**Hand-over after the visit: indoor remote-driven base**

The customer equips university labs and training centres. They want a round aluminium differential drive base that carries their own instruments through rooms nobody should enter. The driver sits elsewhere with a radio and a live picture, so the base must also light its way and notice obstacles ahead and on all four diagonals. We expect 50 a year.

**Use**
- Payload 5 kg, centred on top. Users drill the top for their own gear. A lead with a 12 mm plug comes up through the middle.
- Dry indoor floors, ramps to 5 degrees. Laden, at least 0.8 m/s up such a ramp.
- 12 V on board, 30 W mean draw, two hours per charge, recharged overnight.
- Wheels will get jammed against furniture. That must damage nothing.

**Size**
- At most 450 mm wide and 550 mm long; 280 mm high in use, to pass under benches.
- Must turn round in a 700 mm aisle.
- At most 12 kg, so one person can lift it.

**Fits to**
- Their wall chargers: 14.2 V, 1.5 A, 5.5 x 2.1 mm plug.
- Their programming lead: six-pole M8.

**Safety**
- An emergency stop within reach of someone standing behind. A 150 N blow must not tip the base.
- From full speed, laden, on the level, it stops within 0.6 m, also if the supply fails. Following ISO 13850, releasing the stop must not restart it.

**Money**
- Works cost under 1,300 euro, bought parts included. Tooling for the whole product: 2,000 euro at most.

**Who makes it**
A small engineering firm with lathes, mills, saws and an assembly bench. Its regular suppliers cover castings, mouldings, extrusions, printed plastics, sheet work, welding, finishing, circuit boards and catalogue parts.

## Design

**What the ramp asks of each wheel**

I plan for 10.5 kg empty, so 15.5 kg or 152 N laden. On a 5 degree ramp the slope takes 13.3 N, a start at 0.5 m/s² takes 7.8 N and rolling about 3.7 N. With a 202 mm wheel that is 24.8 N x 0.101 m / 2 = 1.25 Nm per side.

A 42 mm planetary gearmotor, 12 V and 51:1, is rated 1.4 Nm at 92 rpm, which is 0.97 m/s on this wheel. A 100 mm wheel on the same motor would reach only 0.61 m/s even at the free speed of 117 rpm, and miss the 0.8. The large wheel stands 16 mm above the deck, so a low payload has to stay between the wheels.

**Three points on the floor, not four**

The obvious layout puts the axle through the centre, with a castor at each end. It turns in its smallest circle. But with castor wheels 187 mm fore and aft, at the foot of a 5 degree ramp the front one stands 16 mm up when the axle reaches the bend. The drive wheels then hang about 8 mm clear.

So the axle goes 70 mm behind the centre, and one 50 mm swivel castor stands under the nose, 257 mm ahead of the axle. Three points stand on any floor without rocking. The price is turning room: with the castor swung forward the nose reaches 257 + 21 + 25 = 303 mm from the axle's middle, a 606 mm circle. The aisle allows 700.

**Keeping the nose down**

The battery lies 128 mm ahead of the axle. I estimate the centre of mass 72 mm ahead of the axle and 114 mm high, which leaves 72% of the weight on the driven wheels. The castor lifts when thrust x 114 mm exceeds 103 N x 72 mm: at 65 N, or 3.3 Nm per wheel.

The motor could give 6.7 Nm at stall. Each driver board therefore holds the current to 3.2 A, or 2.2 Nm, in hardware. A jammed wheel then stays under the gearbox's 3 Nm continuous rating. From outside, a laden tyre slips at about 4.4 Nm, against 9 Nm momentary.

A lithium battery would save over a kilogram, but in the place where weight holds the nose down, and it costs more. A sealed 12 V 7 Ah lead battery suits the customer's chargers. At 2.5 A it lasts 2.8 hours by its label, but that holds for a 20 hour discharge. In practice I expect about two hours when new, and less with age.

**Wheels straight on the gearbox**

A separate axle with bearings and a coupling would spare the gearbox. The wheel load is only 152 N x 0.72 / 2 = 55 N, and the gearbox's two ball bearings are rated for 240 N. The wheel sits directly on the 12 mm shaft.

- Motor plate: milled 6061, with a spigot into the side wall. The gearbox is sunk 4 mm into it, which puts the wheel's mid-plane 26 mm from the gearbox face.
- Hub: turned 6061 with a 4 mm key. A circlip is shut in between hub and disc and holds the wheel both ways.
- Disc: 6.35 mm 6061 plate, laser-cut then milled. Six 50 mm windows take out about 200 g.
- Tyre: a 5 mm O-ring cord, stretched into a 4.7 mm groove.

**A drum from flat stock**

At 50 a year a 10,000 euro mould or die would add 200 euro to each of the first year's robots, and it breaks the tooling limit. The body has to come from stock. A rolled round wall would need flats for the motors, lamps and switches. Eight flat panels between two round plates give those seats directly.

The plates are 4.76 mm 6061, laser-cut to 406 mm and notched for the wheels. Under 50 N in the middle the deck sags about 0.1 mm, taken as a plate resting at 170 mm radius.

The panels are 6.35 mm flat bar, mitred on the saw, with M3 threads in both edges. That leaves 1.7 mm of metal beside each thread; 4 mm bar would leave 0.5. Each mitred end is cut back 0.3 mm, so saw errors don't add up round the ring. Two dowels set each panel on the floor plate and a third finds the deck, so no assembly jig is needed. The two rear corner panels are one piece, used either way up, and the two front ones are identical.

**Seeing ahead**

A camera and two 1 W lamps sit in the front panel in turned housings. Driving ahead and met squarely, a flat wall touches the castor's crown, 204.5 mm from the centre, or the plates' rim at 203 mm before the lenses at 199.5 mm. Met at a slant it can touch a lamp first, as the lamps' outer corners lie 209 mm from the centre. Nineteen infrared switches watch for obstacles: three in front and four in each corner panel. Two antennas on the rear panel swivel up for use, to 249 mm above the floor.

**A stop to hit from behind**

A button on the deck would take the customer's space. Flat on the rear panel it would sit under the deck's 20 mm overhang. A pod carries it out behind the deck, facing up at 45 degrees. The line of a blow meets the floor 6 mm behind the axle: 106 N x 6 mm = 0.7 Nm, against 7.4 Nm holding the nose down. That holds while the wheels stay put. If the empty base rolls away freely under the blow, its inertia adds up to 106 N x 114 mm = 12 Nm and can lift the nose. A push straight down on the knob is another matter: it has a lever of 170 mm, and on the wheels alone 44 N would tip the empty base.

Two skids under the floor plate's rear rim catch both. They end 13 mm above the floor, as the foot of a 5 degree ramp takes up 11 mm there, so the base rocks back 6 degrees before they touch. They then stand 119 mm behind the axle, and 150 N straight down on the knob acts 56 mm behind them: 8.4 Nm, against 103 N x 189 mm = 19.5 Nm from the weight. The line of a blow along the button's axis meets the floor ahead of them, so only the inertia, now up to 13 Nm, works against those 19.5. Pod and skids are printed in PA12, which needs no mould.

Pressing the button breaks the run line. A relay on each driver board drops out and lays the motor on a resistor, which needs no supply. Only the start button pulls the line in again.

**Leads and boards**

A power board sits behind the motors, the controller on the battery strap, a driver board on each side wall and a sensor board on each side of the floor. The rear switches' leads cross each gearbox in a tied bundle. No lead is fixed to the deck, so it lifts off for drilling. It has a 14 mm hole in the middle for the payload's plug.

**Order of assembly**

Motors, boards, lamps and switches go onto their panels on the bench. Castor, skids, floor boards, battery and controller go onto the floor plate. The panels are set on their dowels and screwed from below, and the leads are plugged in. Wheels follow, then the drive and stop tests, the deck, and last the antennas.

**Against the brief**

- Payload 5 kg: met for strength and drive torque. Its 49 N stress the deck to about 11 MPa at the middle hole, where 6061-T6 yields at 276, and the ramp asks 1.25 Nm of each motor's rated 1.4.
- Speed 0.8 m/s on the ramp: met, 0.97 m/s at rated torque, above what the ramp asks.
- Width 450 mm: met, 397 mm at the plates' notch corners.
- Length 550 mm: met, 481 mm with the castor swung forward.
- Height 280 mm: met, 249 mm over the raised antennas; a payload up to 94 mm tall stays within it.
- Turning in 700 mm: met, 606 mm.
- Mass 12 kg: estimated 10.5 kg without the holding brakes and the larger battery, to be weighed with them.
- 12 V: met. 30 W for two hours and overnight charging: to be tested. An aged battery will fall short of the two hours, so a larger one, such as 9 Ah in the same case, must be worked in; whether the holding brakes and the instruments fit into those 30 W is still open.
- Jammed wheel: motor torque held to 2.2 Nm at most, within the gearbox's 3 but over the motor's rated 1.4, so the driver board also holds the mean current to 2.2 A; the shock of a sudden jam at speed and heating in a long one to be tested.
- Payload lead: missed. Its plug passes the 14 mm hole, but no board has an outlet for it yet. The power board needs a fused one, sized once the buyer says what the instruments draw.
- Charger and programming lead: met, with a 5.5 x 2.1 mm socket on a circuit for 14.2 V and 1.5 A, and a six-pole M8 socket.
- Obstacles ahead and on the diagonals, radio, live picture and light: all fitted; their range to be tested.
- Stop reached from behind: met by stooping, as the knob's top is 171 mm above the floor; it reaches 45 mm behind the deck. 150 N without tipping: met for a steady push, along the button's axis or straight down, as the base at most rocks back 6 degrees and rests on its skids; a sudden blow is to be tested.
- Stop in 0.6 m: estimated 0.5 m, to be tested. ISO 13850: no restart on release by circuit; to be tested.
- Tooling and works cost: not costed; suppliers' prices and shop hours have to be added up against the 2,000 and 1,300 euro before release. Stock plate and bar, the printed pod, catalogue drives and the lead battery serve both.

Weak spots, which I accept where no change is named:

- There is no holding brake. Laden on a 5 degree ramp it creeps, so it parks on the level. After a stop there it could roll into someone, so each motor needs a spring-applied holding brake; its length, draw and effect on a stop from reverse have to be worked out.
- Braking hard from reverse can lift the nose. The controller ramps that stop to 2 m/s²; in an emergency stop, which it can't ramp, the skids catch the base.
- About 56 N on the deck's rear rim rocks the empty base back on to its skids. The push then acts only 22 mm behind them, and they hold it.
- From the front, one reaches the stop over the payload.
- No switch looks straight sideways or straight back.
- Battery and fuse lie under 30 deck screws.
- Each wheel's three screws sit within a quarter of the circle; five more places are there if side knocks loosen them.

**Rolling off, payload power and running time**

The holding brakes, the payload outlet and the larger battery aren't yet in the model that follows. The brakes hold up release, as people could be hurt; so do the outlet and the battery, as the brief asks for a payload lead and two hours per charge.

design.py (build123d, millimetres) builds the pieces and their assembly, and ends with product, the parts list, where each made piece names the folder of its shop programs. Its other words: bodies: what moves as one, the first standing still; joins: how the copies of a body hold; joints: a tree, each at 0 in the pose drawn; holds_by: the pair that keeps a setting, or hand, or load; flexible: thin and springy; rolls: how it runs on the floor; cables: drawn only; order: each copy with the way it comes from, and how far; show: about six seconds of the product at work; along: threaded on before the wire is fixed; carries: the load of its use; yearly: how many are made in a year; spec: the ratings, loads, sizes and flows of such a product; drives: what moves each axis; tools: tool points with their payload. Part 1 of 2:

FILE: design.py
"""Round aluminium differential drive base. The nose points to -x; the left wheel is on the -y side."""

import math

from build123d import *


# Threads and lead-ins
M3, M3_CORE, M3_FREE = 3, 2.5, 3.4
M4, M4_FREE = 4, 4.5
M3_WASHER, M6_WASHER = (3.2, 7, 0.5), (6.4, 12, 1.6)  # ISO 7089: bore, outside, thickness
TAP_RUN = 3  # a blind hole is drilled this much deeper than its thread
LEAD_IN = 0.5
PILOT_PLAY = 0.04  # comes off the gearbox's pilot; twice as much off those of motor plate, lamps and camera

# Drum
PLATE_D = 406
PLATE_T = 4.76
WALL_T, WALL_H = 6.35, 114.3  # 1/4 inch flat bar with both edges milled square
CLEARANCE = 62
FLOOR_Z = CLEARANCE + PLATE_T
ROOF_Z = FLOOR_Z + WALL_H
DECK_Z = ROOF_Z + PLATE_T
FRONT_X, FRONT_Y = -168, 89
REAR_X, REAR_Y = 183, 77
SIDE_Y, SIDE_FROM, SIDE_TO = 166, -91, 116
CORNERS = [(FRONT_X, FRONT_Y), (FRONT_X, -FRONT_Y), (SIDE_FROM, -SIDE_Y), (SIDE_TO, -SIDE_Y),
           (REAR_X, -REAR_Y), (REAR_X, REAR_Y), (SIDE_TO, SIDE_Y), (SIDE_FROM, SIDE_Y)]
FRONT, FRONT_LEFT, LEFT, REAR_LEFT, REAR, REAR_RIGHT, RIGHT, FRONT_RIGHT = WALLS = range(8)
SEAM = 0.3  # off each mitred end, for the saw's scatter
NOTCH_X, NOTCH_Y, NOTCH_SLANT = -28, 167.5, 25  # inner corner of the wheel's notch, and the angle of its front edge
DECK_HOLE = 14
EDGE_TAP = 9
END_SCREW = 15  # from a panel's corner to its outer screws
SIDE_SCREWS_X = (-83, -47, -4, 38, 98, 109)
SIDE_SCREWS_BELOW_X = (-83, -47, -4, 30, 52, 109)  # clear of the motor plate's seat and screws
DOWEL_D, DOWEL_L, END_DOWEL = 3, 10, 27  # two dowels set each panel on the bottom plate
DOWEL_SEAT, DOWEL_HOLE, DOWEL_DEPTH = 2.98, 3.2, 7
TOP_DOWEL, TOP_DOWEL_OUT, TOP_DOWEL_SEAT, DECK_DOWEL_DEPTH = 12, 2.5, 9, 3  # a third, near the middle of its top edge, finds a blind hole under the deck

# Proximity switches, M14 x 1
SENSOR_D, SENSOR_HOLE, SENSOR_L, SENSOR_OUT = 14, 14.5, 36, 6.5
SENSOR_NUT_AF, SENSOR_NUT_D, SENSOR_NUT_T = 17, 18.5, 4
SENSOR_PITCH = 45
FRONT_PITCH = 60  # of the front switches, and of lamps and camera above them
SENSOR_ROWS = (WALL_H / 2 - SENSOR_PITCH / 2, WALL_H / 2 + SENSOR_PITCH / 2)
FRONT_ROW = 33
FRONT_SENSORS = [(k * FRONT_PITCH, FRONT_ROW) for k in (-1, 0, 1)]
CORNER_SENSORS = [(k * SENSOR_PITCH / 2, h) for k in (-1, 1) for h in SENSOR_ROWS]  # alike in all four corner panels

# Lamps and camera; z runs out from the front panel's face
EYE_H = 84
EYES = [(k * FRONT_PITCH, EYE_H) for k in (-1, 0, 1)]
EYE_PILOT_D, EYE_PILOT_L, EYE_SCREW_R, EYE_TAP = 26, 3, 16.5, 6.5
EYE_SCREWS = [(-EYE_SCREW_R, 0), (EYE_SCREW_R, 0)]
FIN_DS, FIN_T, FIN_PITCH, FIN_ROOT_D = (48, 49, 50, 51), 2.5, 4, 41
LAMP_THREAD_D, LAMP_THREAD_PITCH, LAMP_L = 44, 1, 20.5
LAMP_THREAD_Z = len(FIN_DS) * FIN_PITCH
LED_Z, REFLECTOR_D = 10, (26, 35)
STAR_D, STAR_T, STAR_SCREW_R, STAR_NOTCH_D = 20, 1.6, 9.5, 3.2
STAR_SCREWS = [(0, -STAR_SCREW_R), (0, STAR_SCREW_R)]
LAMP_WIRE_D, LAMP_WIRE_TURN = 4, 30  # the lead comes up through a notch of the star
LAMP_WIRE = (STAR_SCREW_R * math.cos(math.radians(LAMP_WIRE_TURN)), STAR_SCREW_R * math.sin(math.radians(LAMP_WIRE_TURN)))
LENS_D, LENS_RIM, LENS_SEAT, LENS_DOME_D, LENS_H = 40, 2.5, 1, 37, 12
LENS_Z, LENS_SEAT_D = LAMP_L - LENS_SEAT, LENS_D + 0.2
BEZEL_D, BEZEL_FACE_D, BEZEL_BORE, BEZEL_FROM, BEZEL_CONE, BEZEL_TO = 53, 42, 37.5, 15, 22, 25
BEZEL_RELIEF_D, BEZEL_RELIEF_L = 44.6, 2
BEZEL_LIP_Z = LENS_Z + LENS_RIM
CAMERA_D, CAMERA_L, CAMERA_RECESS_D, CAMERA_RECESS = 43, 26, 38, 2.5
CAMERA_BORE, CAMERA_WEB, CAMERA_HOLE = 26, 5, 14.2  # the bore takes a 17 mm socket for the camera's nut
CAMERA_PILOT_D, CAMERA_SCREW_R = 30, 18
CAMERA_SCREWS = [(-CAMERA_SCREW_R, 0), (CAMERA_SCREW_R, 0)]
CAMERA_KEY_W, CAMERA_KEY_R = 2, 8  # keyway for the lug that keeps the camera upright
CAMERA_THREAD_D, CAMERA_PITCH, CAMERA_BARREL = 14, 1, 22
CAMERA_Z = CAMERA_L - CAMERA_RECESS

# Wheels; along the axle, z is the distance from the robot's middle plane
WHEEL_D, WHEEL_T, WHEEL_FACE = 202, 6.35, 187
TYRE_CORD, TYRE_GROOVE = 5, 4.7
DISC_D, GROOVE_D = WHEEL_D - TYRE_CORD, WHEEL_D - 2 * TYRE_CORD
AXLE_X, AXLE_Z = 70, WHEEL_D / 2
WINDOWS, WINDOW_D, WINDOW_CIRCLE, WINDOW_START = 6, 50, 114, 30
HUB_HOLES, HUB_CIRCLE, HUB_SCREWED, HUB_SINK_D = 8, 34, (5, 6, 7), 4.4
WHEEL_TURN = -56  # where the keyseat points
HUB_BORE = 12
HUB_D, HUB_FLANGE, HUB_BOSS_D, HUB_L, HUB_SET_Z = 44, 6, 26, 14, 4
HUB_Z = WHEEL_FACE - WHEEL_T - HUB_L
KEY_W, KEY_L, KEYSEAT, KEYWAY = 4, 12, 2.5, 1.8  # key DIN 6885 A 4 x 4 x 12
KEYSEAT_FROM = HUB_Z + LEAD_IN
CLIP_T, CLIP_GROOVE_D, CLIP_GROOVE_W, CLIP_ROOM_D = 1, 11.5, 1.1, 20  # circlip DIN 471 12 x 1, shut in between hub and disc
CLIP_Z = WHEEL_FACE - WHEEL_T - CLIP_GROOVE_W

# Planetary gearmotor, 42 mm: four M4 on a 35 mm circle and a 25 mm pilot. Its keyed shaft carries the wheel
GEARBOX_D, GEARBOX_L, MOTOR_D, MOTOR_L, ENCODER_L = 42, 55, 36, 127, 15
MOTOR_CIRCLE, MOTOR_TAP, MOTOR_BOSS_D, MOTOR_BOSS_L = 35, 8, 25, 2
MOTOR_SHAFT_L, SHAFT_PLAY, CENTRE_D = 29, 0.02, 2.5
MOTOR_PLUG_Z, MOTOR_PLUG_X, MOTOR_PLUG_R = 8 - MOTOR_L, 5, 21

# Motor plate: six screws hold it on the side wall, and the gearbox is sunk into it to keep the wheel near its bearings
WALL_Z, WALL_BORE = SIDE_Y - WALL_T, 48
MOTOR_PLATE_W, MOTOR_PLATE_H, MOTOR_PLATE_T, MOTOR_PLATE_R, MOTOR_PLATE_PILOT = 84, 62, 6, 5, 6
MOTOR_PLATE_SCREWS = [(-37, 0), (37, 0), *[(x, y) for x in (-26, 26) for y in (-26, 26)]]
MOTOR_SINK_D, MOTOR_SINK, HEAD_BORE_D, HEAD_BORE = GEARBOX_D + 0.6, 4, 7.5, 4.2
MOTOR_Z = WALL_Z - MOTOR_PLATE_T + MOTOR_SINK

# The rear sensors' leads cross each gearbox in a tied bundle
SIGNAL_D, BUNDLE_PITCH, BUNDLE_Y = 2.4, 2.8, 124.5
TIE_W, TIE_T, TIE_SPAN = 2.5, 1, 11
BUNDLE_Z = AXLE_Z + GEARBOX_D / 2 + TIE_T + SIGNAL_D / 2

# Castor. Its height sets the drum level
CASTOR_X, CASTOR_TURN, TRAIL = -187, -49, 21
CASTOR_D, CASTOR_W, CASTOR_PIN = 50, 20, 6
STEM_D, STEM_L, STEM_HOLE = 6, 18, 6.6
FORK_W, FORK_T, CROWN_D, CROWN_Z = 27, 1.6, 35, 55

# Two skids under the rear rim catch the base when it rocks back. They clear the foot of a 5 degree ramp by 2 mm
SKIDS, SKID_D, SKID_EDGE, SKID_CLEARANCE = [(191, -24), (191, 24)], 20, 2, 13

# Battery 12 V 7 Ah on its side, under a strap
BATTERY_X, BATTERY_W, BATTERY_L, BATTERY_H = -58, 94, 151, 65
TAB_Y, TAB_HS, TAB_RISE = 56, (10, 55), 3.5  # the tabs lie flat over the lid and point toward its middle
TAB_W, TAB_T, TAB_L, TAB_GRIP, RECEPTACLE_L = 6.3, 0.8, 8, 7, 21  # flat tabs to DIN 46244, on battery and main switch
PAD_T, PAD_FITTED, PAD_W, PAD_L = 9, 6, 56, 84
STRAP_T, STRAP_R, STRAP_W, STRAP_SPAN, STRAP_PLAY = 2.28, 2.5, 90, 134, 1.5
STRAP_H = BATTERY_H + PAD_FITTED
EAR_W, EAR_L = 40, 22
STRAP_NOTCH, STRAP_NOTCH_R = (41, 15), 4  # the rear leg is cut back to this corner, clear of the receptacles and their leads
STRAP_SCREWS = [(-61, -35), (-61, 35), (61, -35), (61, 5)]
STANDOFF_D, STANDOFF_L = 4.2, 6

# Boards: size, holes and the middle of each socket
BOARD_T, BOARD_R, BOARD_HOLE, SPACER_L, SPACER_AF = 1.6, 2, 3.2, 15, 5.5
CONTROLLER_SIZE = (80, 110)
CONTROLLER_HOLES = [(x, y) for x in (-35, 35) for y in (-37, 37)]
CONTROLLER_ROW = 48
CONTROLLER_SIDE_SOCKETS = {"lamp": -31, "driver": -14, "bus": 6, "encoder": 24}
CONTROLLER_SOCKETS = {"radio": (34, 20), "supply": (34, 1), "service": (34, -20)}
POWER_X, POWER_SIZE = 136, (66, 104)
POWER_HOLES = [(x, y) for x in (-28, 28) for y in (-47, 0, 47)]
POWER_SOCKETS = {"battery": (-16, 42), "switch": (-14, 10), "left": (-17, -35), "right": (-17, -12),
                 "stop": (12, -18), "start": (19, 10), "video": (-4, -40), "charge": (18, -36), "controller": (6, 44)}
XT30_PITCH = 5
DRIVER_X, DRIVER_H, DRIVER_SIZE = -39, 60, (76, 66)
DRIVER_HOLES = [(-21, 0), (21, 0)]
DRIVER_SOCKETS = {"supply": (-28, -12), "motor": (-16, 20), "signal": (29, -11)}
SENSOR_BOARD_X, SENSOR_BOARD_Y, SENSOR_BOARD_SIZE = -25, 104, (86, 50)
SENSOR_BOARD_HOLES = [(x, y) for x in (-38, 38) for y in (-20, 20)]
SOCKET_COLUMN, LANES = 26, [7 * k - 17.5 for k in range(6)]
BUS_SOCKET = (0, -19)

# Rear panel
SWITCH_AT, SWITCH_D, SWITCH_L, SWITCH_TABS = (62, 66), 12, 26, 6
START_AT, START_L = (62, 40), 18
JACK_AT, JACK_D, JACK_PITCH, JACK_L = (-62, 40), 8, 1, 13
SERVICE_AT, SERVICE_D, SERVICE_PITCH, SERVICE_L = (-62, 66), 10, 1, 13
RADIOS_AT, SMA_D, SMA_PITCH, SMA_L, RADIO_L = [(-48, 92), (48, 92)], 6.35, 0.706, 11.4, 34  # SMA jack, 1/4-36
SMA_SINK_D, SMA_SINK, SMA_GRIP = 14, 3, 5
SWITCH_HOLE, SMA_HOLE = 12.5, 6.6
THIN_NUT_T = 2.5

# The antennas swivel behind the deck's rim. They hang down as stowed, and are turned upright, 63 mm above the deck, for use
ANTENNA_D, ANTENNA_PLUG_L, ANTENNA_ELBOW, ANTENNA_L, ANTENNA_UP = 10, 13, 20, 90, 180

# The stop button stands out behind the deck on a yellow pod and faces up at a slant. A palm from above or behind reaches it,
# and the line of the blow meets the floor under the axle, so that it doesn't tip the robot
POD_H, POD_TILT, POD_L, POD_W, POD_R, POD_T = 40, 45, 60, 40, 8, 3
POD_FOOT, POD_FOOT_T = (64, 66), 4
POD_SCREWS = [(x, y) for x in (-26, 26) for y in (-22, 22)]
POD_PEGS, POD_PEG_D = [(-26, 0), (26, 0)], 3
STOP_D, STOP_L, STOP_LEAD_H, STOP_LEAD_HOLE = 16, 34, 48, 14
STOP_HOLE, STOP_KEY_W, STOP_KEY_TO = 16.3, 1.7, 17.9  # seat D16 of IEC 60947-5-1, with its key recess

UP = (Align.CENTER, Align.CENTER, Align.MIN)
DOWN = (Align.CENTER, Align.CENTER, Align.MAX)


def chamfered(corners):
    """A closed outline of (r, z) corners; a third number chamfers that corner."""
    points = []
    for k, (r, z, *size) in enumerate(corners):
        for r2, z2, *_ in (corners[k - 1], corners[(k + 1) % len(corners)]) if size else ():
            part = size[0] / math.dist((r, z), (r2, z2))
            points.append((r + (r2 - r) * part, z + (z2 - z) * part))
        points += [] if size else [(r, z)]
    return points


def half_section(corners):
    """The half section of a turned piece, to revolve about z."""
    with BuildSketch(Plane.XZ) as section:
        with BuildLine():
            Polyline(*chamfered(corners), close=True)
        make_face()
    return section.sketch


def tapped_m3(depth):
    Hole(M3 / 2, depth)
    Hole(M3_CORE / 2, depth + TAP_RUN)


def polar(circle, count, start=0):
    turns = [math.radians(start + 360 * k / count) for k in range(count)]
    return [(circle / 2 * math.cos(a), circle / 2 * math.sin(a)) for a in turns]


# ---- Drum. A panel's x runs along it, y up from its lower edge, z out from its outer face.

def wall_run(wall):
    return Vector(CORNERS[(wall + 1) % 8]) - Vector(CORNERS[wall % 8])


def wall_place(wall):
    run = wall_run(wall)
    return Location(Plane(Vector(*CORNERS[wall], FLOOR_Z) + run / 2, x_dir=run, z_dir=run.cross(Vector(0, 0, 1))))


def wall_mitres(wall):
    return [wall_run(k).get_angle(wall_run(k + 1)) / 2 for k in (wall - 1, wall)]


def along_side(wall, x):
    return (x - (SIDE_FROM + SIDE_TO) / 2) * (1 if wall == LEFT else -1)


def edge_screws(wall, below=False):
    if wall in (LEFT, RIGHT):
        return [along_side(wall, x) for x in (SIDE_SCREWS_BELOW_X if below else SIDE_SCREWS_X)]
    return [k * (wall_run(wall).length / 2 - END_SCREW) for k in (-1, 0, 1)]


def edge_dowels(wall):
    """Place along the panel, height of the edge and way into it; the rear corner panel stands on either edge."""
    edges = [(0, 1), (WALL_H, -1)] if wall == REAR_LEFT else [(0, 1)]
    return [(k * (wall_run(wall).length / 2 - END_DOWEL), height, way) for height, way in edges for k in (-1, 1)]


def top_dowel(wall):
    return -TOP_DOWEL if wall == RIGHT else TOP_DOWEL


def top_dowel_seats(wall):
    """As edge_dowels, for the dowel that is pressed into the panel."""
    return [(top_dowel(wall), WALL_H, -1)] + [(-top_dowel(wall), 0, 1)] * (wall == REAR_LEFT)


def on_plate(wall, x):
    return tuple((wall_place(wall) * Pos(x, 0, -WALL_T / 2)).position)[:2]


def side_holes(wall):
    """The axle's place in a side wall, and the screws of motor plate and driver board."""
    axle = (along_side(wall, AXLE_X), AXLE_Z - FLOOR_Z)
    return axle, [(axle[0] + x, axle[1] + y) for x, y in MOTOR_PLATE_SCREWS] + [(along_side(wall, DRIVER_X + x), DRIVER_H + y) for x, y in DRIVER_HOLES]


DECK_SCREWS, BOTTOM_SCREWS = ([on_plate(wall, x) for wall in WALLS for x in edge_screws(wall, below)] for below in (False, True))
DOWELS = [on_plate(wall, x) for wall in WALLS for x, height, _ in edge_dowels(wall) if height == 0]
DECK_DOWELS = [on_plate(wall, top_dowel(wall)) for wall in WALLS]
FLOOR_SPACERS = ([(SENSOR_BOARD_X + x, side * SENSOR_BOARD_Y + y) for side in (-1, 1) for x, y in SENSOR_BOARD_HOLES]
                 + [(POWER_X + x, y) for x, y in POWER_HOLES])
STRAP_FEET = [(BATTERY_X + x, y) for x, y in STRAP_SCREWS]
LAMP_EYES, CAMERA_EYE = EYES[::2], EYES[1]
EYE_PANEL_SCREWS = [(x + dx, y + dy) for (x, y), screws in zip(EYES, (EYE_SCREWS, CAMERA_SCREWS, EYE_SCREWS)) for dx, dy in screws]
POD_PANEL_SCREWS, POD_PANEL_PEGS = ([(x, POD_H + y) for x, y in places] for places in (POD_SCREWS, POD_PEGS))
MOTOR_SCREWS = polar(MOTOR_CIRCLE, 4, 45)


def plate_outline():
    depth = PLATE_D / 2 - NOTCH_Y
    with BuildSketch() as notch:
        Polygon((NOTCH_X, NOTCH_Y), (PLATE_D / 2, NOTCH_Y), (PLATE_D / 2, PLATE_D / 2), (NOTCH_X - depth * math.tan(math.radians(NOTCH_SLANT)), PLATE_D / 2), align=None)
        fillet(notch.vertices().sort_by_distance((NOTCH_X, NOTCH_Y))[0], PLATE_T)
        mirror(about=Plane.XZ)
    with BuildSketch() as outline:
        Circle(PLATE_D / 2)
        add(notch.sketch, mode=Mode.SUBTRACT)
    return outline.sketch


def make_deck():
    with BuildPart() as deck:
        extrude(plate_outline(), PLATE_T)
        Hole(DECK_HOLE / 2)
        with Locations(*DECK_SCREWS):
            Hole(M3_FREE / 2)
        with Locations(*[Pos(x, y) * Rot(180, 0, 0) for x, y in DECK_DOWELS]):
            CounterSinkHole(DOWEL_HOLE / 2, DOWEL_HOLE / 2 + LEAD_IN, DECK_DOWEL_DEPTH, 90)
    return deck.part


def make_bottom_plate():
    with BuildPart() as plate:
        extrude(plate_outline(), PLATE_T)
        with Locations((CASTOR_X, 0)):
            Hole(STEM_HOLE / 2)
        with Locations(*BOTTOM_SCREWS, *FLOOR_SPACERS, *SKIDS):
            Hole(M3_FREE / 2)
        with Locations(*STRAP_FEET):  # tapped
            Hole(M3 / 2)
        with Locations(*[(x, y, PLATE_T) for x, y in DOWELS]):  # reamed
            CounterSinkHole(DOWEL_SEAT / 2, DOWEL_D / 2 + 0.3, counter_sink_angle=90)
    return plate.part


def make_skid():  # z = 0 lies on the bottom plate's underside
    end = SKID_CLEARANCE - CLEARANCE
    with BuildPart() as skid:
        revolve(half_section([(0, end), (SKID_D / 2, end, SKID_EDGE), (SKID_D / 2, 0), (0, 0)]), Axis.Z)
        tapped_m3(EDGE_TAP)
    return skid.part


def panel_blank(wall):
    """A length of flat bar, mitred at both ends and tapped in both edges."""
    half = wall_run(wall).length / 2 - SEAM
    start, end = (WALL_T * math.tan(math.radians(a)) for a in wall_mitres(wall))
    with BuildPart() as blank:
        with BuildSketch(Plane.XZ):
            Polygon((-half, 0), (start - half, -WALL_T), (half - end, -WALL_T), (half, 0), align=None)
        extrude(amount=-WALL_H)
        for height, turn in ((0, 90), (WALL_H, -90)):
            with Locations(*[Pos(x, height, -WALL_T / 2) * Rot(turn, 0, 0) for x in edge_screws(wall, below=height == 0)]):
                tapped_m3(EDGE_TAP)
        with Locations(*[Pos(x, height, -WALL_T / 2) * Rot(90 * way, 0, 0) for x, height, way in edge_dowels(wall)]):
            CounterSinkHole(DOWEL_HOLE / 2, DOWEL_D / 2 + LEAD_IN, DOWEL_DEPTH, 90)
        with Locations(*[Pos(x, height, -WALL_T / 2) * Rot(90 * way, 0, 0) for x, height, way in top_dowel_seats(wall)]):  # reamed
            CounterSinkHole(DOWEL_SEAT / 2, DOWEL_D / 2 + 0.3, TOP_DOWEL_SEAT, 90)
    return blank.part


def make_front_panel():
    with BuildPart() as panel:
        add(panel_blank(FRONT))
        with Locations(*FRONT_SENSORS):
            Hole(SENSOR_HOLE / 2)
        for places, d in ((LAMP_EYES, EYE_PILOT_D), ([CAMERA_EYE], CAMERA_PILOT_D)):
            with Locations(*places):
                CounterSinkHole(d / 2, d / 2 + LEAD_IN, counter_sink_angle=90)
        with Locations(*EYE_PANEL_SCREWS):
            Hole(M3_FREE / 2)
    return panel.part


def corner_panel(wall):
    with BuildPart() as panel:
        add(panel_blank(wall))
        with Locations(*CORNER_SENSORS):
            Hole(SENSOR_HOLE / 2)
    return panel.part


def make_front_corner_panel():
    return corner_panel(FRONT_LEFT)


def make_rear_corner_panel():  # the right one is the same piece upside down
    return corner_panel(REAR_LEFT)


def make_left_wall():
    axle, screws = side_holes(LEFT)
    with BuildPart() as wall:
        add(panel_blank(LEFT))
        with Locations(Pos(*axle, -WALL_T) * Rot(180, 0, 0)):
            CounterSinkHole(WALL_BORE / 2, WALL_BORE / 2 + LEAD_IN, counter_sink_angle=90)
        with Locations(*screws):
            Hole(M3_FREE / 2)
    return wall.part


def make_right_wall():
    with BuildPart() as wall:
        add(mirror(make_left_wall(), Plane.YZ, mode=Mode.PRIVATE))
    return wall.part


def make_rear_panel():
    with BuildPart() as panel:
        add(panel_blank(REAR))
        with Locations(SWITCH_AT, START_AT):
            Hole(SWITCH_HOLE / 2)
        for at, d in ((JACK_AT, JACK_D), (SERVICE_AT, SERVICE_D)):  # tapped, with a fine pitch
            with Locations(at):
                Hole(d / 2)
        with Locations((0, STOP_LEAD_H)):
            CounterSinkHole(STOP_LEAD_HOLE / 2, STOP_LEAD_HOLE / 2 + LEAD_IN, counter_sink_angle=90)
        with Locations(*POD_PANEL_SCREWS):
            Hole(M3 / 2)
        with Locations(*POD_PANEL_PEGS):
            Hole(M3_FREE / 2)
        with Locations(*RADIOS_AT):
            CounterBoreHole(SMA_HOLE / 2, SMA_SINK_D / 2, SMA_SINK)
    return panel.part


# ---- Wheel and drive

def make_wheel_disc():
    land = (WHEEL_T - TYRE_GROOVE) / 2
    with BuildPart() as disc:
        revolve(half_section([(HUB_BORE / 2, 0, LEAD_IN), (DISC_D / 2, 0), (DISC_D / 2, land), (GROOVE_D / 2, land), (GROOVE_D / 2, WHEEL_T - land),
                              (DISC_D / 2, WHEEL_T - land), (DISC_D / 2, WHEEL_T), (HUB_BORE / 2, WHEEL_T)]), Axis.Z)
        with PolarLocations(WINDOW_CIRCLE / 2, WINDOWS, WINDOW_START):
            Hole(WINDOW_D / 2)
        with Locations((0, 0, WHEEL_T)), PolarLocations(HUB_CIRCLE / 2, HUB_HOLES):
            CounterSinkHole(M3_FREE / 2, HUB_SINK_D / 2, counter_sink_angle=90)
    return disc.part


def make_tyre():
    with BuildPart() as tyre:
        Torus(DISC_D / 2, TYRE_CORD / 2)
    return tyre.part


def make_hub():
    boss = HUB_L - HUB_FLANGE
    with BuildPart() as hub:
        revolve(half_section([(HUB_BORE / 2, 0, LEAD_IN), (HUB_BOSS_D / 2, 0, LEAD_IN), (HUB_BOSS_D / 2, boss), (HUB_D / 2, boss, LEAD_IN),
                              (HUB_D / 2, HUB_L, LEAD_IN), (CLIP_ROOM_D / 2, HUB_L), (CLIP_ROOM_D / 2, HUB_L - CLIP_GROOVE_W), (HUB_BORE / 2, HUB_L - CLIP_GROOVE_W)]), Axis.Z)
        Box(HUB_BORE / 2 + KEYWAY, KEY_W, HUB_L, align=(Align.MIN, Align.CENTER, Align.MIN), mode=Mode.SUBTRACT)
        with PolarLocations(HUB_CIRCLE / 2, HUB_HOLES):
            Hole(M3 / 2)
        with Locations(Pos(0, 0, HUB_SET_Z) * Rot(0, 90, 0)):
            Cylinder(M4 / 2, HUB_BOSS_D, align=UP, mode=Mode.SUBTRACT)
    return hub.part


def make_motor_plate():  # z = 0 lies on the wall's inner face
    pilot, floor = (WALL_BORE - 2 * PILOT_PLAY) / 2, MOTOR_SINK - MOTOR_PLATE_T
    with BuildPart() as plate:
        with BuildSketch():
            RectangleRounded(MOTOR_PLATE_W, MOTOR_PLATE_H, MOTOR_PLATE_R)
        extrude(amount=-MOTOR_PLATE_T)
        revolve(half_section([(0, 0), (pilot, 0), (pilot, MOTOR_PLATE_PILOT, LEAD_IN), (0, MOTOR_PLATE_PILOT)]), Axis.Z)
        with Locations((0, 0, floor)):
            Cylinder(MOTOR_SINK_D / 2, MOTOR_SINK, align=DOWN, mode=Mode.SUBTRACT)
        chamfer(plate.faces().sort_by(Axis.Z)[0].inner_wires().edges(), LEAD_IN)
        with Locations(Pos(0, 0, floor) * Rot(180, 0, 0)):
            CounterSinkHole(MOTOR_BOSS_D / 2, MOTOR_BOSS_D / 2 + LEAD_IN, counter_sink_angle=90)
        with Locations(*[(x, y, MOTOR_PLATE_PILOT) for x, y in MOTOR_SCREWS]):
            CounterBoreHole(M4_FREE / 2, HEAD_BORE_D / 2, HEAD_BORE)
        with Locations(*MOTOR_PLATE_SCREWS):
            Hole(M3 / 2)
    return plate.part


def make_gearmotor():  # gearbox, motor can and encoder cap
    boss, cap = (MOTOR_BOSS_D - PILOT_PLAY) / 2, ENCODER_L - MOTOR_L
    with BuildPart() as case:
        revolve(half_section([(0, -MOTOR_L), (MOTOR_D / 2 + 0.5, -MOTOR_L, 1), (MOTOR_D / 2 + 0.5, cap), (MOTOR_D / 2, cap), (MOTOR_D / 2, -GEARBOX_L),
                              (GEARBOX_D / 2, -GEARBOX_L, LEAD_IN), (GEARBOX_D / 2, 0, LEAD_IN), (boss, 0), (boss, MOTOR_BOSS_L, 0.3), (0, MOTOR_BOSS_L)]), Axis.Z)
        with Locations((0, 0, MOTOR_PLUG_Z)):
            Box(18, MOTOR_PLUG_R, 8, align=(Align.CENTER, Align.MIN, Align.CENTER))
        Hole(HUB_BORE / 2 + 0.02, 20)
        with Locations(*MOTOR_SCREWS):
            Hole(M4 / 2, MOTOR_TAP)
    return case.part


def make_gearmotor_shaft():
    r, end, groove = (HUB_BORE - SHAFT_PLAY) / 2, MOTOR_SHAFT_L, CLIP_Z - MOTOR_Z
    with BuildPart() as shaft:
        revolve(half_section([(0, -19.9), (r, -19.9), (r, groove), (CLIP_GROOVE_D / 2, groove), (CLIP_GROOVE_D / 2, groove + CLIP_GROOVE_W), (r, groove + CLIP_GROOVE_W),
                              (r, end, LEAD_IN), (CENTRE_D / 2, end), (0, end - CENTRE_D / 2)]), Axis.Z)
        with BuildSketch(Plane.YZ.offset(HUB_BORE / 2 - KEYSEAT)):
            with Locations((0, end)):
                SlotOverall(2 * (MOTOR_Z + end - KEYSEAT_FROM), KEY_W, rotation=90)
        extrude(amount=KEY_W, mode=Mode.SUBTRACT)
    return shaft.part


def make_circlip():  # its back lies over the keyseat
    with BuildPart() as clip:
        with BuildSketch():
            with Locations((0.4, 0)):
                Circle(CLIP_GROOVE_D / 2 + 1.4)
            with Locations((-7.2, -2.1), (-7.2, 2.1)):
                Circle(1.6)
                Circle(0.85, mode=Mode.SUBTRACT)
            Circle(CLIP_GROOVE_D / 2, mode=Mode.SUBTRACT)
            Rectangle(HUB_BORE, 1.2, align=(Align.MAX, Align.CENTER), mode=Mode.SUBTRACT)
        extrude(amount=CLIP_T)
    return clip.part


def make_cable_tie():
    with BuildPart() as tie:
        with BuildSketch(Plane.YZ):
            RectangleRounded(TIE_SPAN + 2 * TIE_T, SIGNAL_D + 2 * TIE_T, 1.5)
            RectangleRounded(TIE_SPAN, SIGNAL_D, 0.5, mode=Mode.SUBTRACT)
        extrude(amount=TIE_W / 2, both=True)
        with Locations((0, 0, SIGNAL_D / 2)):
            Box(4.5, 4.5, 4, align=UP)
    return tie.part


def make_key():
    with BuildPart() as key:
        with BuildSketch(Plane.YZ):
            SlotOverall(KEY_L, KEY_W, rotation=90)
        extrude(amount=KEY_W)
    return key.part


# ---- Castor, bought; z runs up from the floor and the wheel trails along x

def make_castor_stem():
    top = CROWN_Z + FORK_T + 0.1
    with BuildPart() as stem:
        revolve(half_section([(0, CROWN_Z - 2), (10, CROWN_Z - 2, 1), (10, CROWN_Z - 0.1), (4, CROWN_Z - 0.1), (4, top), (CROWN_D / 2 - 3, top),
                              (CROWN_D / 2 - 3, top + 0.8), (CROWN_D / 2 - 0.5, top + 0.8), (CROWN_D / 2 - 0.5, top + 3.5, 1.5), (8, top + 3.5), (8, CLEARANCE),
                              (STEM_D / 2, CLEARANCE), (STEM_D / 2, CLEARANCE + STEM_L, 0.6), (0, CLEARANCE + STEM_L)]), Axis.Z)
    return stem.part


def make_castor_fork():
    top, eye = CROWN_Z + FORK_T, (TRAIL, CASTOR_D / 2)
    with BuildPart() as fork:
        with BuildSketch(Plane.XY.offset(top)):  # the pressed U, seen from above
            for width, mode in ((FORK_W, Mode.ADD), (FORK_W - 2 * FORK_T, Mode.SUBTRACT)):
                with Locations((CASTOR_D, 0)):
                    SlotCenterToCenter(2 * CASTOR_D, width, mode=mode)
        extrude(amount=-top)
        with BuildSketch(Plane.XZ):  # the legs, seen from the side
            with Locations(eye):
                Circle(7.5)
            Polygon((-FORK_W / 2 - 1, top), (-FORK_W / 2 - 1, 50), (-4, 37), (TRAIL, CASTOR_D / 2), (TRAIL, top), align=None)
            make_hull()
        extrude(amount=FORK_W, both=True, mode=Mode.INTERSECT)
        revolve(half_section([(4.1, CROWN_Z), (FORK_W / 2 - FORK_T - 0.2, CROWN_Z), (FORK_W / 2 - FORK_T - 0.2, CROWN_Z - 3), (FORK_W / 2 + 0.5, CROWN_Z - 3),
                              (CROWN_D / 2, CROWN_Z - 1), (CROWN_D / 2, top, 0.6), (4.1, top)]), Axis.Z)
        with Locations(Pos(TRAIL, 0, CASTOR_D / 2) * Rot(90, 0, 0)):  # riveted axle
            Cylinder(CASTOR_PIN / 2, FORK_W)
            Cylinder(4, FORK_W + 4)
            Cylinder(5, FORK_W - 2 * FORK_T, mode=Mode.SUBTRACT)
            Cylinder(CASTOR_PIN / 2, FORK_W)
        ends = fork.edges().group_by(Axis.Y)
        fillet(ends[0] + ends[-1], 1.6)
    return fork.part


def make_castor_wheel():
    r, half, hub = CASTOR_D / 2, CASTOR_W / 2, FORK_W / 2 - FORK_T - 0.3
    side = [(CASTOR_PIN / 2 + 0.1, hub), (8, hub), (9, half - 2), (17, half - 2), (18.5, half), (r, half)]
    with BuildPart() as wheel:
        revolve(half_section(side + [(x, -z) for x, z in side[::-1]]), Axis.Z)
        fillet(wheel.edges().filter_by(GeomType.CIRCLE).group_by(SortBy.RADIUS)[-1], 4)
    return wheel.part


# ---- Lamps, camera and sensors

def eye_pilot(d=EYE_PILOT_D):
    r = (d - 2 * PILOT_PLAY) / 2
    return [(r, -EYE_PILOT_L, LEAD_IN), (r, 0)]


def make_lamp_body():
    fins = [corner for k, d in enumerate(FIN_DS) for corner in ((d / 2, k * FIN_PITCH), (d / 2, k * FIN_PITCH + FIN_T),
                                                                  (FIN_ROOT_D / 2, k * FIN_PITCH + FIN_T), (FIN_ROOT_D / 2, (k + 1) * FIN_PITCH))]
    with BuildPart() as body:
        revolve(half_section([(0, -EYE_PILOT_L), *eye_pilot(), *fins, (LAMP_THREAD_D / 2, LAMP_THREAD_Z), (LAMP_THREAD_D / 2, LAMP_L, LEAD_IN),
                              (LENS_SEAT_D / 2, LAMP_L), (LENS_SEAT_D / 2, LENS_Z), (REFLECTOR_D[1] / 2, LENS_Z), (REFLECTOR_D[0] / 2, LED_Z), (0, LED_Z)]), Axis.Z)
        with Locations(*[Pos(x, y) * Rot(180, 0, 0) for x, y in EYE_SCREWS]):
            tapped_m3(EYE_TAP)
        with Locations(*STAR_SCREWS):
            Hole(M3_CORE / 2)
        with Locations(*[(x, y, LED_Z) for x, y in STAR_SCREWS]):
            Hole(M3 / 2, EYE_TAP)
        with Locations(LAMP_WIRE):
            Hole(LAMP_WIRE_D / 2)
    return body.part


def make_lamp_bezel():
    relief = BEZEL_LIP_Z - BEZEL_RELIEF_L
    with BuildPart() as bezel:
        revolve(half_section([(LAMP_THREAD_D / 2, BEZEL_FROM), (BEZEL_D / 2, BEZEL_FROM, LEAD_IN), (BEZEL_D / 2, BEZEL_CONE), (BEZEL_FACE_D / 2, BEZEL_TO),
                              (BEZEL_BORE / 2, BEZEL_TO), (BEZEL_BORE / 2, BEZEL_LIP_Z), (BEZEL_RELIEF_D / 2, BEZEL_LIP_Z), (BEZEL_RELIEF_D / 2, relief),
                              (LAMP_THREAD_D / 2, relief)]), Axis.Z)
    return bezel.part


def make_lens():
    r, foot = LENS_DOME_D / 2, LENS_RIM + 2.5
    with BuildPart() as lens:
        with BuildSketch(Plane.XZ):
            with BuildLine():
                Polyline((0, LENS_H), (0, 0), (LENS_D / 2, 0), (LENS_D / 2, LENS_RIM), (r, LENS_RIM), (r, foot))
                TangentArc((0, LENS_H), (r, foot), tangent=(1, 0))
            make_face()
        revolve(axis=Axis.Z)
    return lens.part


def make_led_star():
    with BuildPart() as star:
        Cylinder(STAR_D / 2, STAR_T, align=UP)
        with PolarLocations(STAR_SCREW_R, 6, LAMP_WIRE_TURN):
            Hole(STAR_NOTCH_D / 2)
        Cylinder(4, STAR_T + 2.5, align=UP)
        with Locations((0, 0, STAR_T + 2.5)):
            Sphere(2.7)
    return star.part


def sleeve_grommet(bore, hole, length):  # drawn free, 0.2 larger than its hole
    r, flange = hole / 2 + 0.1, hole / 2 + 1
    with BuildPart() as grommet:
        revolve(half_section([(bore / 2, -1.5), (flange, -1.5, 0.5), (flange, 0), (r, 0), (r, length, 0.4), (bore / 2, length)]), Axis.Z)
    return grommet.part


def make_grommet():
    return sleeve_grommet(2.2, LAMP_WIRE_D, LED_Z + EYE_PILOT_L)


def make_panel_grommet():  # the stop button's plug passes through it
    return sleeve_grommet(10, STOP_LEAD_HOLE, WALL_T)


def make_camera_housing():
    web = CAMERA_Z - CAMERA_WEB
    with BuildPart() as housing:
        revolve(half_section([(CAMERA_BORE / 2, -EYE_PILOT_L), *eye_pilot(CAMERA_PILOT_D), (CAMERA_D / 2, 0), (CAMERA_D / 2, CAMERA_L, LEAD_IN), (CAMERA_RECESS_D / 2, CAMERA_L),
                              (CAMERA_RECESS_D / 2, CAMERA_Z), (CAMERA_HOLE / 2, CAMERA_Z), (CAMERA_HOLE / 2, web), (CAMERA_BORE / 2, web)]), Axis.Z)
        Box(CAMERA_KEY_R, CAMERA_KEY_W, CAMERA_L, align=(Align.MIN, Align.CENTER, Align.MIN), mode=Mode.SUBTRACT)
        with Locations(*[Pos(x, y) * Rot(180, 0, 0) for x, y in CAMERA_SCREWS]):
            tapped_m3(EYE_TAP)
    return housing.part


def make_camera():
    with BuildPart() as camera:
        revolve(half_section([(0, -CAMERA_BARREL), (6, -CAMERA_BARREL), (6, -10), (CAMERA_THREAD_D / 2, -10), (CAMERA_THREAD_D / 2, 0),
                              (8.5, 0), (8.5, 2, LEAD_IN), (6, 2), (6, 0.5), (0, 0.5)]), Axis.Z)
        Box(CAMERA_KEY_R - 0.2, CAMERA_KEY_W - 0.1, 2, align=(Align.MIN, Align.CENTER, Align.MAX))  # lug
    return camera.part


def make_camera_glass():
    with BuildPart() as glass:
        Cylinder(6, 1, align=UP)
    return glass.part


def make_sensor():
    r, tail = SENSOR_D / 2, SENSOR_OUT - SENSOR_L
    with BuildPart() as sensor:
        revolve(half_section([(0, tail), (r - 1, tail, 1), (r - 1, tail + 8), (r, tail + 8), (r, SENSOR_OUT, 0.4), (r - 1.2, SENSOR_OUT),
                              (r - 1.2, SENSOR_OUT - 0.4), (0, SENSOR_OUT - 0.4)]), Axis.Z)
        with Locations((-2.6, 0, SENSOR_OUT), (2.6, 0, SENSOR_OUT)):  # sender and receiver
            Hole(1.6, 1.2)
    return sensor.part


def hex_nut(d, flats, height, corners=None):
    """A nut with both faces chamfered; corners turns it down to that diameter."""
    r = corners / 2 if corners else flats / math.sqrt(3) + 0.01
    with BuildPart() as nut:
        with BuildSketch():
            RegularPolygon(flats / 2, 6, major_radius=False)
        extrude(amount=height)
        edge = min(r - flats / 2 + 0.1, height / 3)
        revolve(half_section([(d / 2, 0), (r, 0, edge), (r, height, edge), (d / 2, height)]), Axis.Z, mode=Mode.INTERSECT)
    return nut.part


def make_sensor_nut():
    return hex_nut(SENSOR_D, SENSOR_NUT_AF, SENSOR_NUT_T, SENSOR_NUT_D)


# ---- Supply and boards

def make_battery():
    with BuildPart() as battery:
        Box(BATTERY_W, BATTERY_L, BATTERY_H, align=UP)
        fillet(battery.edges().filter_by(Axis.X), 3)
        with Locations(*[(BATTERY_W / 2, TAB_Y + TAB_L, h) for h in TAB_HS]):
            Box(TAB_RISE + TAB_T / 2, TAB_T, TAB_W, align=(Align.MIN, Align.MIN, Align.CENTER))
        with Locations(*[(BATTERY_W / 2 + TAB_RISE, TAB_Y, h) for h in TAB_HS]):
            Box(TAB_T, TAB_L, TAB_W, align=(Align.CENTER, Align.MIN, Align.CENTER))
    return battery.part


def make_receptacle():  # z runs away from the tab's tip
    with BuildPart() as receptacle:
        with BuildSketch(Plane.XY.offset(-TAB_GRIP)):
            RectangleRounded(9.5, 4.5, 1)
        extrude(amount=12)
        Cylinder(2.25, RECEPTACLE_L - TAB_GRIP, align=UP)
        Box(TAB_W, TAB_T - 0.04, TAB_GRIP, align=DOWN, mode=Mode.SUBTRACT)
    return receptacle.part


def make_battery_strap():
    leg, ear, t = BATTERY_W / 2 + STRAP_PLAY, BATTERY_L / 2 + STRAP_PLAY, STRAP_T
    top, hem = STRAP_H + t, STRAP_H + t - EAR_L
    with BuildPart() as strap:
        with BuildSketch(Plane.XZ) as hat:
            Polygon((0, STRAP_H), (leg, STRAP_H), (leg, 0), (STRAP_SPAN / 2, 0), (STRAP_SPAN / 2, t), (leg + t, t), (leg + t, top), (0, top), align=None)
            for corner, r in (((leg, STRAP_H), STRAP_R), ((leg + t, top), STRAP_R + t), ((leg + t, t), STRAP_R), ((leg, 0), STRAP_R + t)):
                fillet(hat.vertices().sort_by_distance(corner)[0], r)
            mirror(about=Plane.YZ)
        extrude(amount=STRAP_W / 2, both=True)
        with BuildSketch(Plane.YZ) as ears:
            Polygon((0, STRAP_H), (ear, STRAP_H), (ear, hem), (ear + t, hem), (ear + t, top), (0, top), align=None)
            for corner, r in (((ear, STRAP_H), STRAP_R), ((ear + t, top), STRAP_R + t)):
                fillet(ears.vertices().sort_by_distance(corner)[0], r)
            mirror(about=Plane.YZ)
        extrude(amount=EAR_W / 2, both=True)
        with BuildSketch(), Locations(STRAP_NOTCH):
            RectangleRounded(STRAP_SPAN, STRAP_W, STRAP_NOTCH_R, align=Align.MIN)
        extrude(amount=top, mode=Mode.SUBTRACT)
        with Locations(*STRAP_SCREWS):
            Hole(M3_FREE / 2)
        with Locations(*CONTROLLER_HOLES):
            Hole(STANDOFF_D / 2)
    return strap.part


def make_battery_pad():  # drawn free; the strap squeezes it by a third
    with BuildPart() as pad:
        with BuildSketch():
            RectangleRounded(PAD_W, PAD_L, 3)
        extrude(amount=-PAD_T)
    return pad.part


def bare_board(size, holes):
    with BuildPart() as board:
        with BuildSketch():
            RectangleRounded(*size, BOARD_R)
            with Locations(*holes):
                Circle(BOARD_HOLE / 2, mode=Mode.SUBTRACT)
        extrude(amount=BOARD_T)
    return board.part


def make_power_board():
    return bare_board(POWER_SIZE, POWER_HOLES)


def make_driver_board():
    return bare_board(DRIVER_SIZE, DRIVER_HOLES)


def make_controller_board():
    return bare_board(CONTROLLER_SIZE, CONTROLLER_HOLES)


def make_sensor_board():
    return bare_board(SENSOR_BOARD_SIZE, SENSOR_BOARD_HOLES)


def pod_face():
    """The stop button's seat, from the middle of the pod's foot."""
    return Rot(-POD_TILT, 0, 0) * Pos(0, 0, POD_L)


def make_stop_pod():  # z = 0 lies on the rear panel
    face = Plane(pod_face())
    with BuildPart() as pod:
        with BuildSketch(face):
            RectangleRounded(POD_W, POD_W, POD_R)
        extrude(amount=-POD_L - POD_W)
        fillet(pod.faces().sort_by(Axis(face.origin, face.z_dir))[-1].edges(), 2)
        split(bisect_by=Plane.XY)
        with BuildSketch():
            RectangleRounded(*POD_FOOT, 5)
        extrude(amount=POD_FOOT_T)
        with BuildSketch(face.offset(-POD_T)):
            RectangleRounded(POD_W - 2 * POD_T, POD_W - 2 * POD_T, POD_R - POD_T)
        extrude(amount=-POD_L - POD_W, mode=Mode.SUBTRACT)
        with BuildSketch(face):
            Circle(STOP_HOLE / 2)
            Rectangle(STOP_KEY_W, STOP_KEY_TO - STOP_HOLE / 2, align=(Align.CENTER, Align.MIN))
        extrude(amount=-POD_T, mode=Mode.SUBTRACT)
        with Locations(*POD_SCREWS):
            Hole(M3_FREE / 2, 2 * POD_FOOT_T)
        with Locations(*POD_PEGS):
            Cylinder(POD_PEG_D / 2, POD_PEG_D, align=DOWN)
        chamfer(pod.edges().group_by(Axis.Z)[0], LEAD_IN)
    return pod.part


def make_stop_button():
    with BuildPart() as button:
        revolve(half_section([(0, -STOP_L), (7.2, -STOP_L), (7.2, -14), (STOP_D / 2, -14), (STOP_D / 2, 0), (11, 0), (11, 5, 1), (0, 5)]), Axis.Z)
        Box(STOP_KEY_W - 0.4, STOP_D / 2 + 1.3, 2, align=(Align.CENTER, Align.MIN, Align.MAX))
    return button.part


def make_stop_knob():
    with BuildPart() as knob:
        revolve(half_section([(0, 5), (7, 5), (7, 11), (15, 11), (15, 20), (0, 20)]), Axis.Z)
        fillet(knob.edges().sort_by(Axis.Z)[-1], 6)
    return knob.part


def make_main_switch():
    with BuildPart() as switch:
        Box(15, 28, SWITCH_L - TAB_L, align=DOWN)
        with Locations((0, -SWITCH_TABS), (0, SWITCH_TABS)):
            Box(TAB_W, TAB_T, SWITCH_L, align=DOWN)
        Cylinder(SWITCH_D / 2, 12, align=UP)
        with Locations(Pos(0, 0, 10) * Rot(-10, 0, 0)):
            Cone(1.8, 2.6, 16, align=UP)
    return switch.part


def make_start_button():
    with BuildPart() as button:
        revolve(half_section([(0, -START_L), (5, -START_L), (5, -12), (SWITCH_D / 2, -12), (SWITCH_D / 2, 0), (7.5, 0), (7.5, 2, 1), (4.5, 2), (4.5, 4, LEAD_IN), (0, 4)]), Axis.Z)
    return button.part


def make_service_socket():
    with BuildPart() as socket:
        revolve(half_section([(0, -SERVICE_L), (4, -SERVICE_L), (4, -8), (SERVICE_D / 2, -8), (SERVICE_D / 2, 0), (0, 0)]), Axis.Z)
        with BuildSketch():
            RegularPolygon(6, 6, major_radius=False)
        extrude(amount=6)
        with BuildSketch(Plane.XY.offset(6)):
            Circle(4)
            Circle(2.6, mode=Mode.SUBTRACT)
            with PolarLocations(1.7, 5, 90):
                Circle(0.35)
            Circle(0.35)
        extrude(amount=-5, mode=Mode.SUBTRACT)
    return socket.part


def make_charging_socket():
    with BuildPart() as socket:
        revolve(half_section([(0, -JACK_L), (3.25, -JACK_L), (3.25, -8), (JACK_D / 2, -8), (JACK_D / 2, 0), (5, 0), (5, 2), (2.85, 2), (2.85, -7), (1, -7), (1, 1), (0, 1)]), Axis.Z)
    return socket.part


def make_radio():
    with BuildPart() as radio:
        Box(22, 12, RADIO_L, align=DOWN)
        fillet(radio.edges().filter_by(Axis.Z), 2)
        Cylinder(SMA_D / 2, SMA_L, align=UP)
    return radio.part


def make_antenna_plug():
    r = ANTENNA_D / 2
    with BuildPart() as plug:
        revolve(half_section([(SMA_D / 2, -SMA_GRIP), (r, -SMA_GRIP, LEAD_IN), (r, ANTENNA_PLUG_L), (3.05, ANTENNA_PLUG_L), (3.05, 5), (0, 5), (0, 0), (SMA_D / 2, 0)]), Axis.Z)
    return plug.part


def make_antenna():  # the whip points to -y
    r = ANTENNA_D / 2
    with BuildPart() as antenna:
        with Locations(Pos(0, 0, ANTENNA_ELBOW) * Rot(90, 0, 0)):
            Cone(r - 0.4, r - 1.2, ANTENNA_L, align=UP)
        fillet(antenna.edges().sort_by(Axis.Y)[0], 3)
        revolve(half_section([(0, 5.05), (3, 5.05), (3, ANTENNA_PLUG_L + 0.05), (r, ANTENNA_PLUG_L + 0.05), (r, ANTENNA_ELBOW + r + 1, 1), (0, ANTENNA_ELBOW + r + 1)]), Axis.Z)
    return antenna.part


# ---- Fasteners

def cap_screw(length, d=M3):
    head, key, depth = {M3: (5.5, 2.5, 1.6), M4: (7, 3, 2.2)}[d]
    with BuildPart() as screw:
        revolve(half_section([(0, -length), (d / 2, -length, 0.12 * d), (d / 2, 0), (head / 2, 0), (head / 2, d, 0.1 * d), (0, d)]), Axis.Z)
        with BuildSketch(Plane.XY.offset(d)):
            RegularPolygon(key / 2, 6, major_radius=False)
        extrude(amount=-depth, mode=Mode.SUBTRACT)
    return screw.part


def set_screw(length):
    with BuildPart() as screw:
        revolve(half_section([(0, -length), (M4 / 2, -length, 0.5), (M4 / 2, 0), (0, 0)]), Axis.Z)
        with BuildSketch():
            RegularPolygon(1, 6, major_radius=False)
        extrude(amount=-2, mode=Mode.SUBTRACT)
    return screw.part


def make_dowel():
    with BuildPart() as dowel:
        Cylinder(DOWEL_D / 2, DOWEL_L, align=UP)
        chamfer(dowel.edges().filter_by(GeomType.CIRCLE), 0.3)
    return dowel.part


def sleeve(bore, d, length):
    with BuildPart() as ring:
        Cylinder(d / 2, length, align=UP)
        Hole(bore / 2)
    return ring.part


# ---- Places; of each pair the left one comes first

SIDES = (-1, 1)
FLIP = Rot(180, 0, 0)
INSIDE = Pos(0, 0, -WALL_T)
PANELS = [wall_place(wall) for wall in WALLS]
DRIVES = [Location(Plane((AXLE_X, 0, AXLE_Z), x_dir=(-side, 0, 0), z_dir=(0, side, 0))) for side in SIDES]
WHEELS = [drive * Rot(0, 0, WHEEL_TURN) for drive in DRIVES]
SWIVEL = Pos(CASTOR_X, 0, 0) * Rot(0, 0, CASTOR_TURN)
CASTOR_AXLE = SWIVEL * Pos(TRAIL, 0, CASTOR_D / 2) * Rot(90, 0, 0)
LAMPS = [PANELS[FRONT] * Pos(at) for at in LAMP_EYES[::-1]]
CAMERA = PANELS[FRONT] * Pos(CAMERA_EYE)
CORNER_WALLS = (FRONT_LEFT, FRONT_RIGHT, REAR_LEFT, REAR_RIGHT)
SENSORS = [PANELS[FRONT] * Pos(at) for at in FRONT_SENSORS] + [PANELS[wall] * Pos(at) for wall in CORNER_WALLS for at in CORNER_SENSORS]
BATTERY = Pos(BATTERY_X, 0, FLOOR_Z)
CONTROLLER = BATTERY * Pos(0, 0, STRAP_H + STANDOFF_L)
POWER = Pos(POWER_X, 0, FLOOR_Z + SPACER_L)
SENSOR_BOARDS = [Pos(SENSOR_BOARD_X, side * SENSOR_BOARD_Y, FLOOR_Z + SPACER_L) for side in SIDES]
DRIVERS = [Location(Plane((DRIVER_X, side * (WALL_Z - SPACER_L), FLOOR_Z + DRIVER_H), x_dir=(-side, 0, 0), z_dir=(0, -side, 0))) for side in SIDES]
POD, START, JACK, SERVICE = (PANELS[REAR] * Pos(at) for at in ((0, POD_H), START_AT, JACK_AT, SERVICE_AT))
STOP = POD * pod_face()
SWITCH, VIDEO, RECEIVER = (PANELS[REAR] * Pos(at) * INSIDE for at in (SWITCH_AT, *RADIOS_AT))
ANTENNAS = [at * Pos(0, 0, SMA_L) for at in (VIDEO, RECEIVER)]
WHEEL_SCREWS = [at * Pos(*polar(HUB_CIRCLE, HUB_HOLES)[k], WHEEL_FACE) for at in WHEELS for k in HUB_SCREWED]
RADIAL = Rot(0, 90, 0)
BATTERY_TABS = [BATTERY * Pos(BATTERY_W / 2 + TAB_RISE, TAB_Y, h) * Rot(90, 0, 0) * Rot(0, 0, 90) for h in TAB_HS]
SWITCH_TIPS = [SWITCH * Pos(0, side * SWITCH_TABS, -SWITCH_L) * FLIP for side in SIDES]

if __name__ == "__main__":
    m3x6, m3x10, m3x12, m4x10, dowel = cap_screw(6), cap_screw(10), cap_screw(12), cap_screw(10, M4), make_dowel()
    front_corner, rear_corner, sensor, sensor_nut = make_front_corner_panel(), make_rear_corner_panel(), make_sensor(), make_sensor_nut()

    disc, tyre, hub, key, circlip = make_wheel_disc(), make_tyre(), make_hub(), make_key(), make_circlip()
    motor_plate, gearmotor, motor_shaft = make_motor_plate(), make_gearmotor(), make_gearmotor_shaft()
    lamp, bezel, lens, star, grommet = make_lamp_body(), make_lamp_bezel(), make_lens(), make_led_star(), make_grommet()
    driver, sensor_board, radio, antenna, antenna_plug = make_driver_board(), make_sensor_board(), make_radio(), make_antenna(), make_antenna_plug()
    spacer, standoff, sma_nut = hex_nut(M3, SPACER_AF, SPACER_L), sleeve(M3, STANDOFF_D, STANDOFF_L), hex_nut(SMA_D, 8, THIN_NUT_T)
    tie, receptacle, washer, switch_nut = make_cable_tie(), make_receptacle(), sleeve(*M3_WASHER), hex_nut(SWITCH_D, 14, THIN_NUT_T)
    assembly = Compound(children=[
        Pos(0, 0, CLEARANCE) * make_bottom_plate(),  # Bottom plate-1
        Pos(0, 0, ROOF_Z) * make_deck(),  # Deck-1
        PANELS[FRONT] * make_front_panel(),  # Front panel-1
        PANELS[FRONT_LEFT] * front_corner,  # Front corner panel-1
        PANELS[FRONT_RIGHT] * front_corner,  # Front corner panel-2
        PANELS[LEFT] * make_left_wall(),  # Left wall-1
        PANELS[RIGHT] * make_right_wall(),  # Right wall-1
        PANELS[REAR_LEFT] * rear_corner,  # Rear corner panel-1
        PANELS[REAR_RIGHT] * Pos(0, WALL_H) * Rot(0, 0, 180) * rear_corner,  # Rear corner panel-2
        PANELS[REAR] * make_rear_panel(),  # Rear panel-1
        *[Pos(x, y, DECK_Z) * m3x12 for x, y in DECK_SCREWS],  # Deck screw
        *[Pos(x, y, CLEARANCE) * FLIP * m3x12 for x, y in BOTTOM_SCREWS],  # Bottom screw
        *[Pos(x, y, CLEARANCE) * dowel for x, y in DOWELS],  # Dowel
        *[Pos(x, y, ROOF_Z + TOP_DOWEL_OUT - DOWEL_L) * dowel for x, y in DECK_DOWELS],  # Deck dowel
        *[at * Pos(0, 0, WHEEL_FACE - WHEEL_T) * disc for at in WHEELS],  # Wheel disc
        *[at * Pos(0, 0, WHEEL_FACE - WHEEL_T / 2) * tyre for at in WHEELS],  # Tyre
        *[at * washer for at in WHEEL_SCREWS],  # Wheel washer
        *[at * Pos(0, 0, M3_WASHER[2]) * m3x12 for at in WHEEL_SCREWS],  # Wheel screw
        *[at * Pos(0, 0, HUB_Z) * hub for at in WHEELS],  # Hub
        *[at * Pos(HUB_BORE / 2 - KEYSEAT, 0, KEYSEAT_FROM + KEY_L / 2) * key for at in WHEELS],  # Key
        *[at * Pos(HUB_BORE / 2 - KEYSEAT + KEY_W + 5, 0, HUB_Z + HUB_SET_Z) * RADIAL * set_screw(5) for at in WHEELS],  # Hub set screw
        *[at * Pos(0, 0, CLIP_Z) * circlip for at in WHEELS],  # Circlip
        *[at * Pos(0, 0, WALL_Z) * motor_plate for at in DRIVES],  # Motor plate
        *[at * Pos(x, y, SIDE_Y) * m3x12 for at in DRIVES for x, y in MOTOR_PLATE_SCREWS],  # Motor plate screw
        *[at * Pos(0, 0, MOTOR_Z) * gearmotor for at in DRIVES],  # Gearmotor
        *[at * Pos(0, 0, MOTOR_Z) * motor_shaft for at in WHEELS],  # Gearmotor shaft
        *[at * Pos(x, y, WALL_Z + MOTOR_PLATE_PILOT - HEAD_BORE) * m4x10 for at in DRIVES for x, y in MOTOR_SCREWS],  # Motor screw
        *[Pos(AXLE_X, side * BUNDLE_Y, BUNDLE_Z) * tie for side in SIDES],  # Cable tie
        Pos(CASTOR_X, 0, 0) * make_castor_stem(),  # Castor stem-1
        SWIVEL * make_castor_fork(),  # Castor fork-1
        CASTOR_AXLE * make_castor_wheel(),  # Castor wheel-1
        Pos(CASTOR_X, 0, FLOOR_Z) * sleeve(*M6_WASHER),  # Castor washer-1
        Pos(CASTOR_X, 0, FLOOR_Z + M6_WASHER[2]) * hex_nut(STEM_D, 10, 5.2),  # Castor nut-1
        *[Pos(x, y, CLEARANCE) * make_skid() for x, y in SKIDS],  # Skid
        *[Pos(x, y, FLOOR_Z) * m3x12 for x, y in SKIDS],  # Skid screw
        *[at * lamp for at in LAMPS],  # Lamp body
        *[at * bezel for at in LAMPS],  # Lamp bezel
        *[at * Pos(0, 0, LENS_Z) * lens for at in LAMPS],  # Lens
        *[at * Pos(0, 0, LED_Z) * star for at in LAMPS],  # LED star
        *[at * Pos(x, y, LED_Z + STAR_T) * m3x6 for at in LAMPS for x, y in STAR_SCREWS],  # LED screw
        *[at * Pos(*LAMP_WIRE, -EYE_PILOT_L) * grommet for at in LAMPS],  # Grommet
        CAMERA * make_camera_housing(),  # Camera housing-1
        CAMERA * Pos(0, 0, CAMERA_Z) * make_camera(),  # Camera-1
        CAMERA * Pos(0, 0, CAMERA_Z + 0.5) * make_camera_glass(),  # Camera glass-1
        CAMERA * Pos(0, 0, CAMERA_Z - CAMERA_WEB) * FLIP * sensor_nut,  # Camera nut-1
        *[PANELS[FRONT] * Pos(at) * INSIDE * FLIP * m3x12 for at in EYE_PANEL_SCREWS],  # Front screw
        *[at * sensor for at in SENSORS],  # Proximity switch
        *[at * sensor_nut for at in SENSORS],  # Outer sensor nut
        *[at * INSIDE * FLIP * sensor_nut for at in SENSORS],  # Inner sensor nut
        BATTERY * make_battery(),  # Battery-1
        BATTERY * make_battery_strap(),  # Battery strap-1
        BATTERY * Pos(0, 0, STRAP_H) * make_battery_pad(),  # Battery pad-1
        *[Pos(x, y, FLOOR_Z + STRAP_T) * m3x6 for x, y in STRAP_FEET],  # Strap screw
        *[BATTERY * Pos(x, y, STRAP_H) * standoff for x, y in CONTROLLER_HOLES],  # Standoff
        CONTROLLER * make_controller_board(),  # Controller board-1
        *[CONTROLLER * Pos(x, y, BOARD_T) * m3x6 for x, y in CONTROLLER_HOLES],  # Controller screw
        POWER * make_power_board(),  # Power board-1
        *[at * sensor_board for at in SENSOR_BOARDS],  # Sensor board
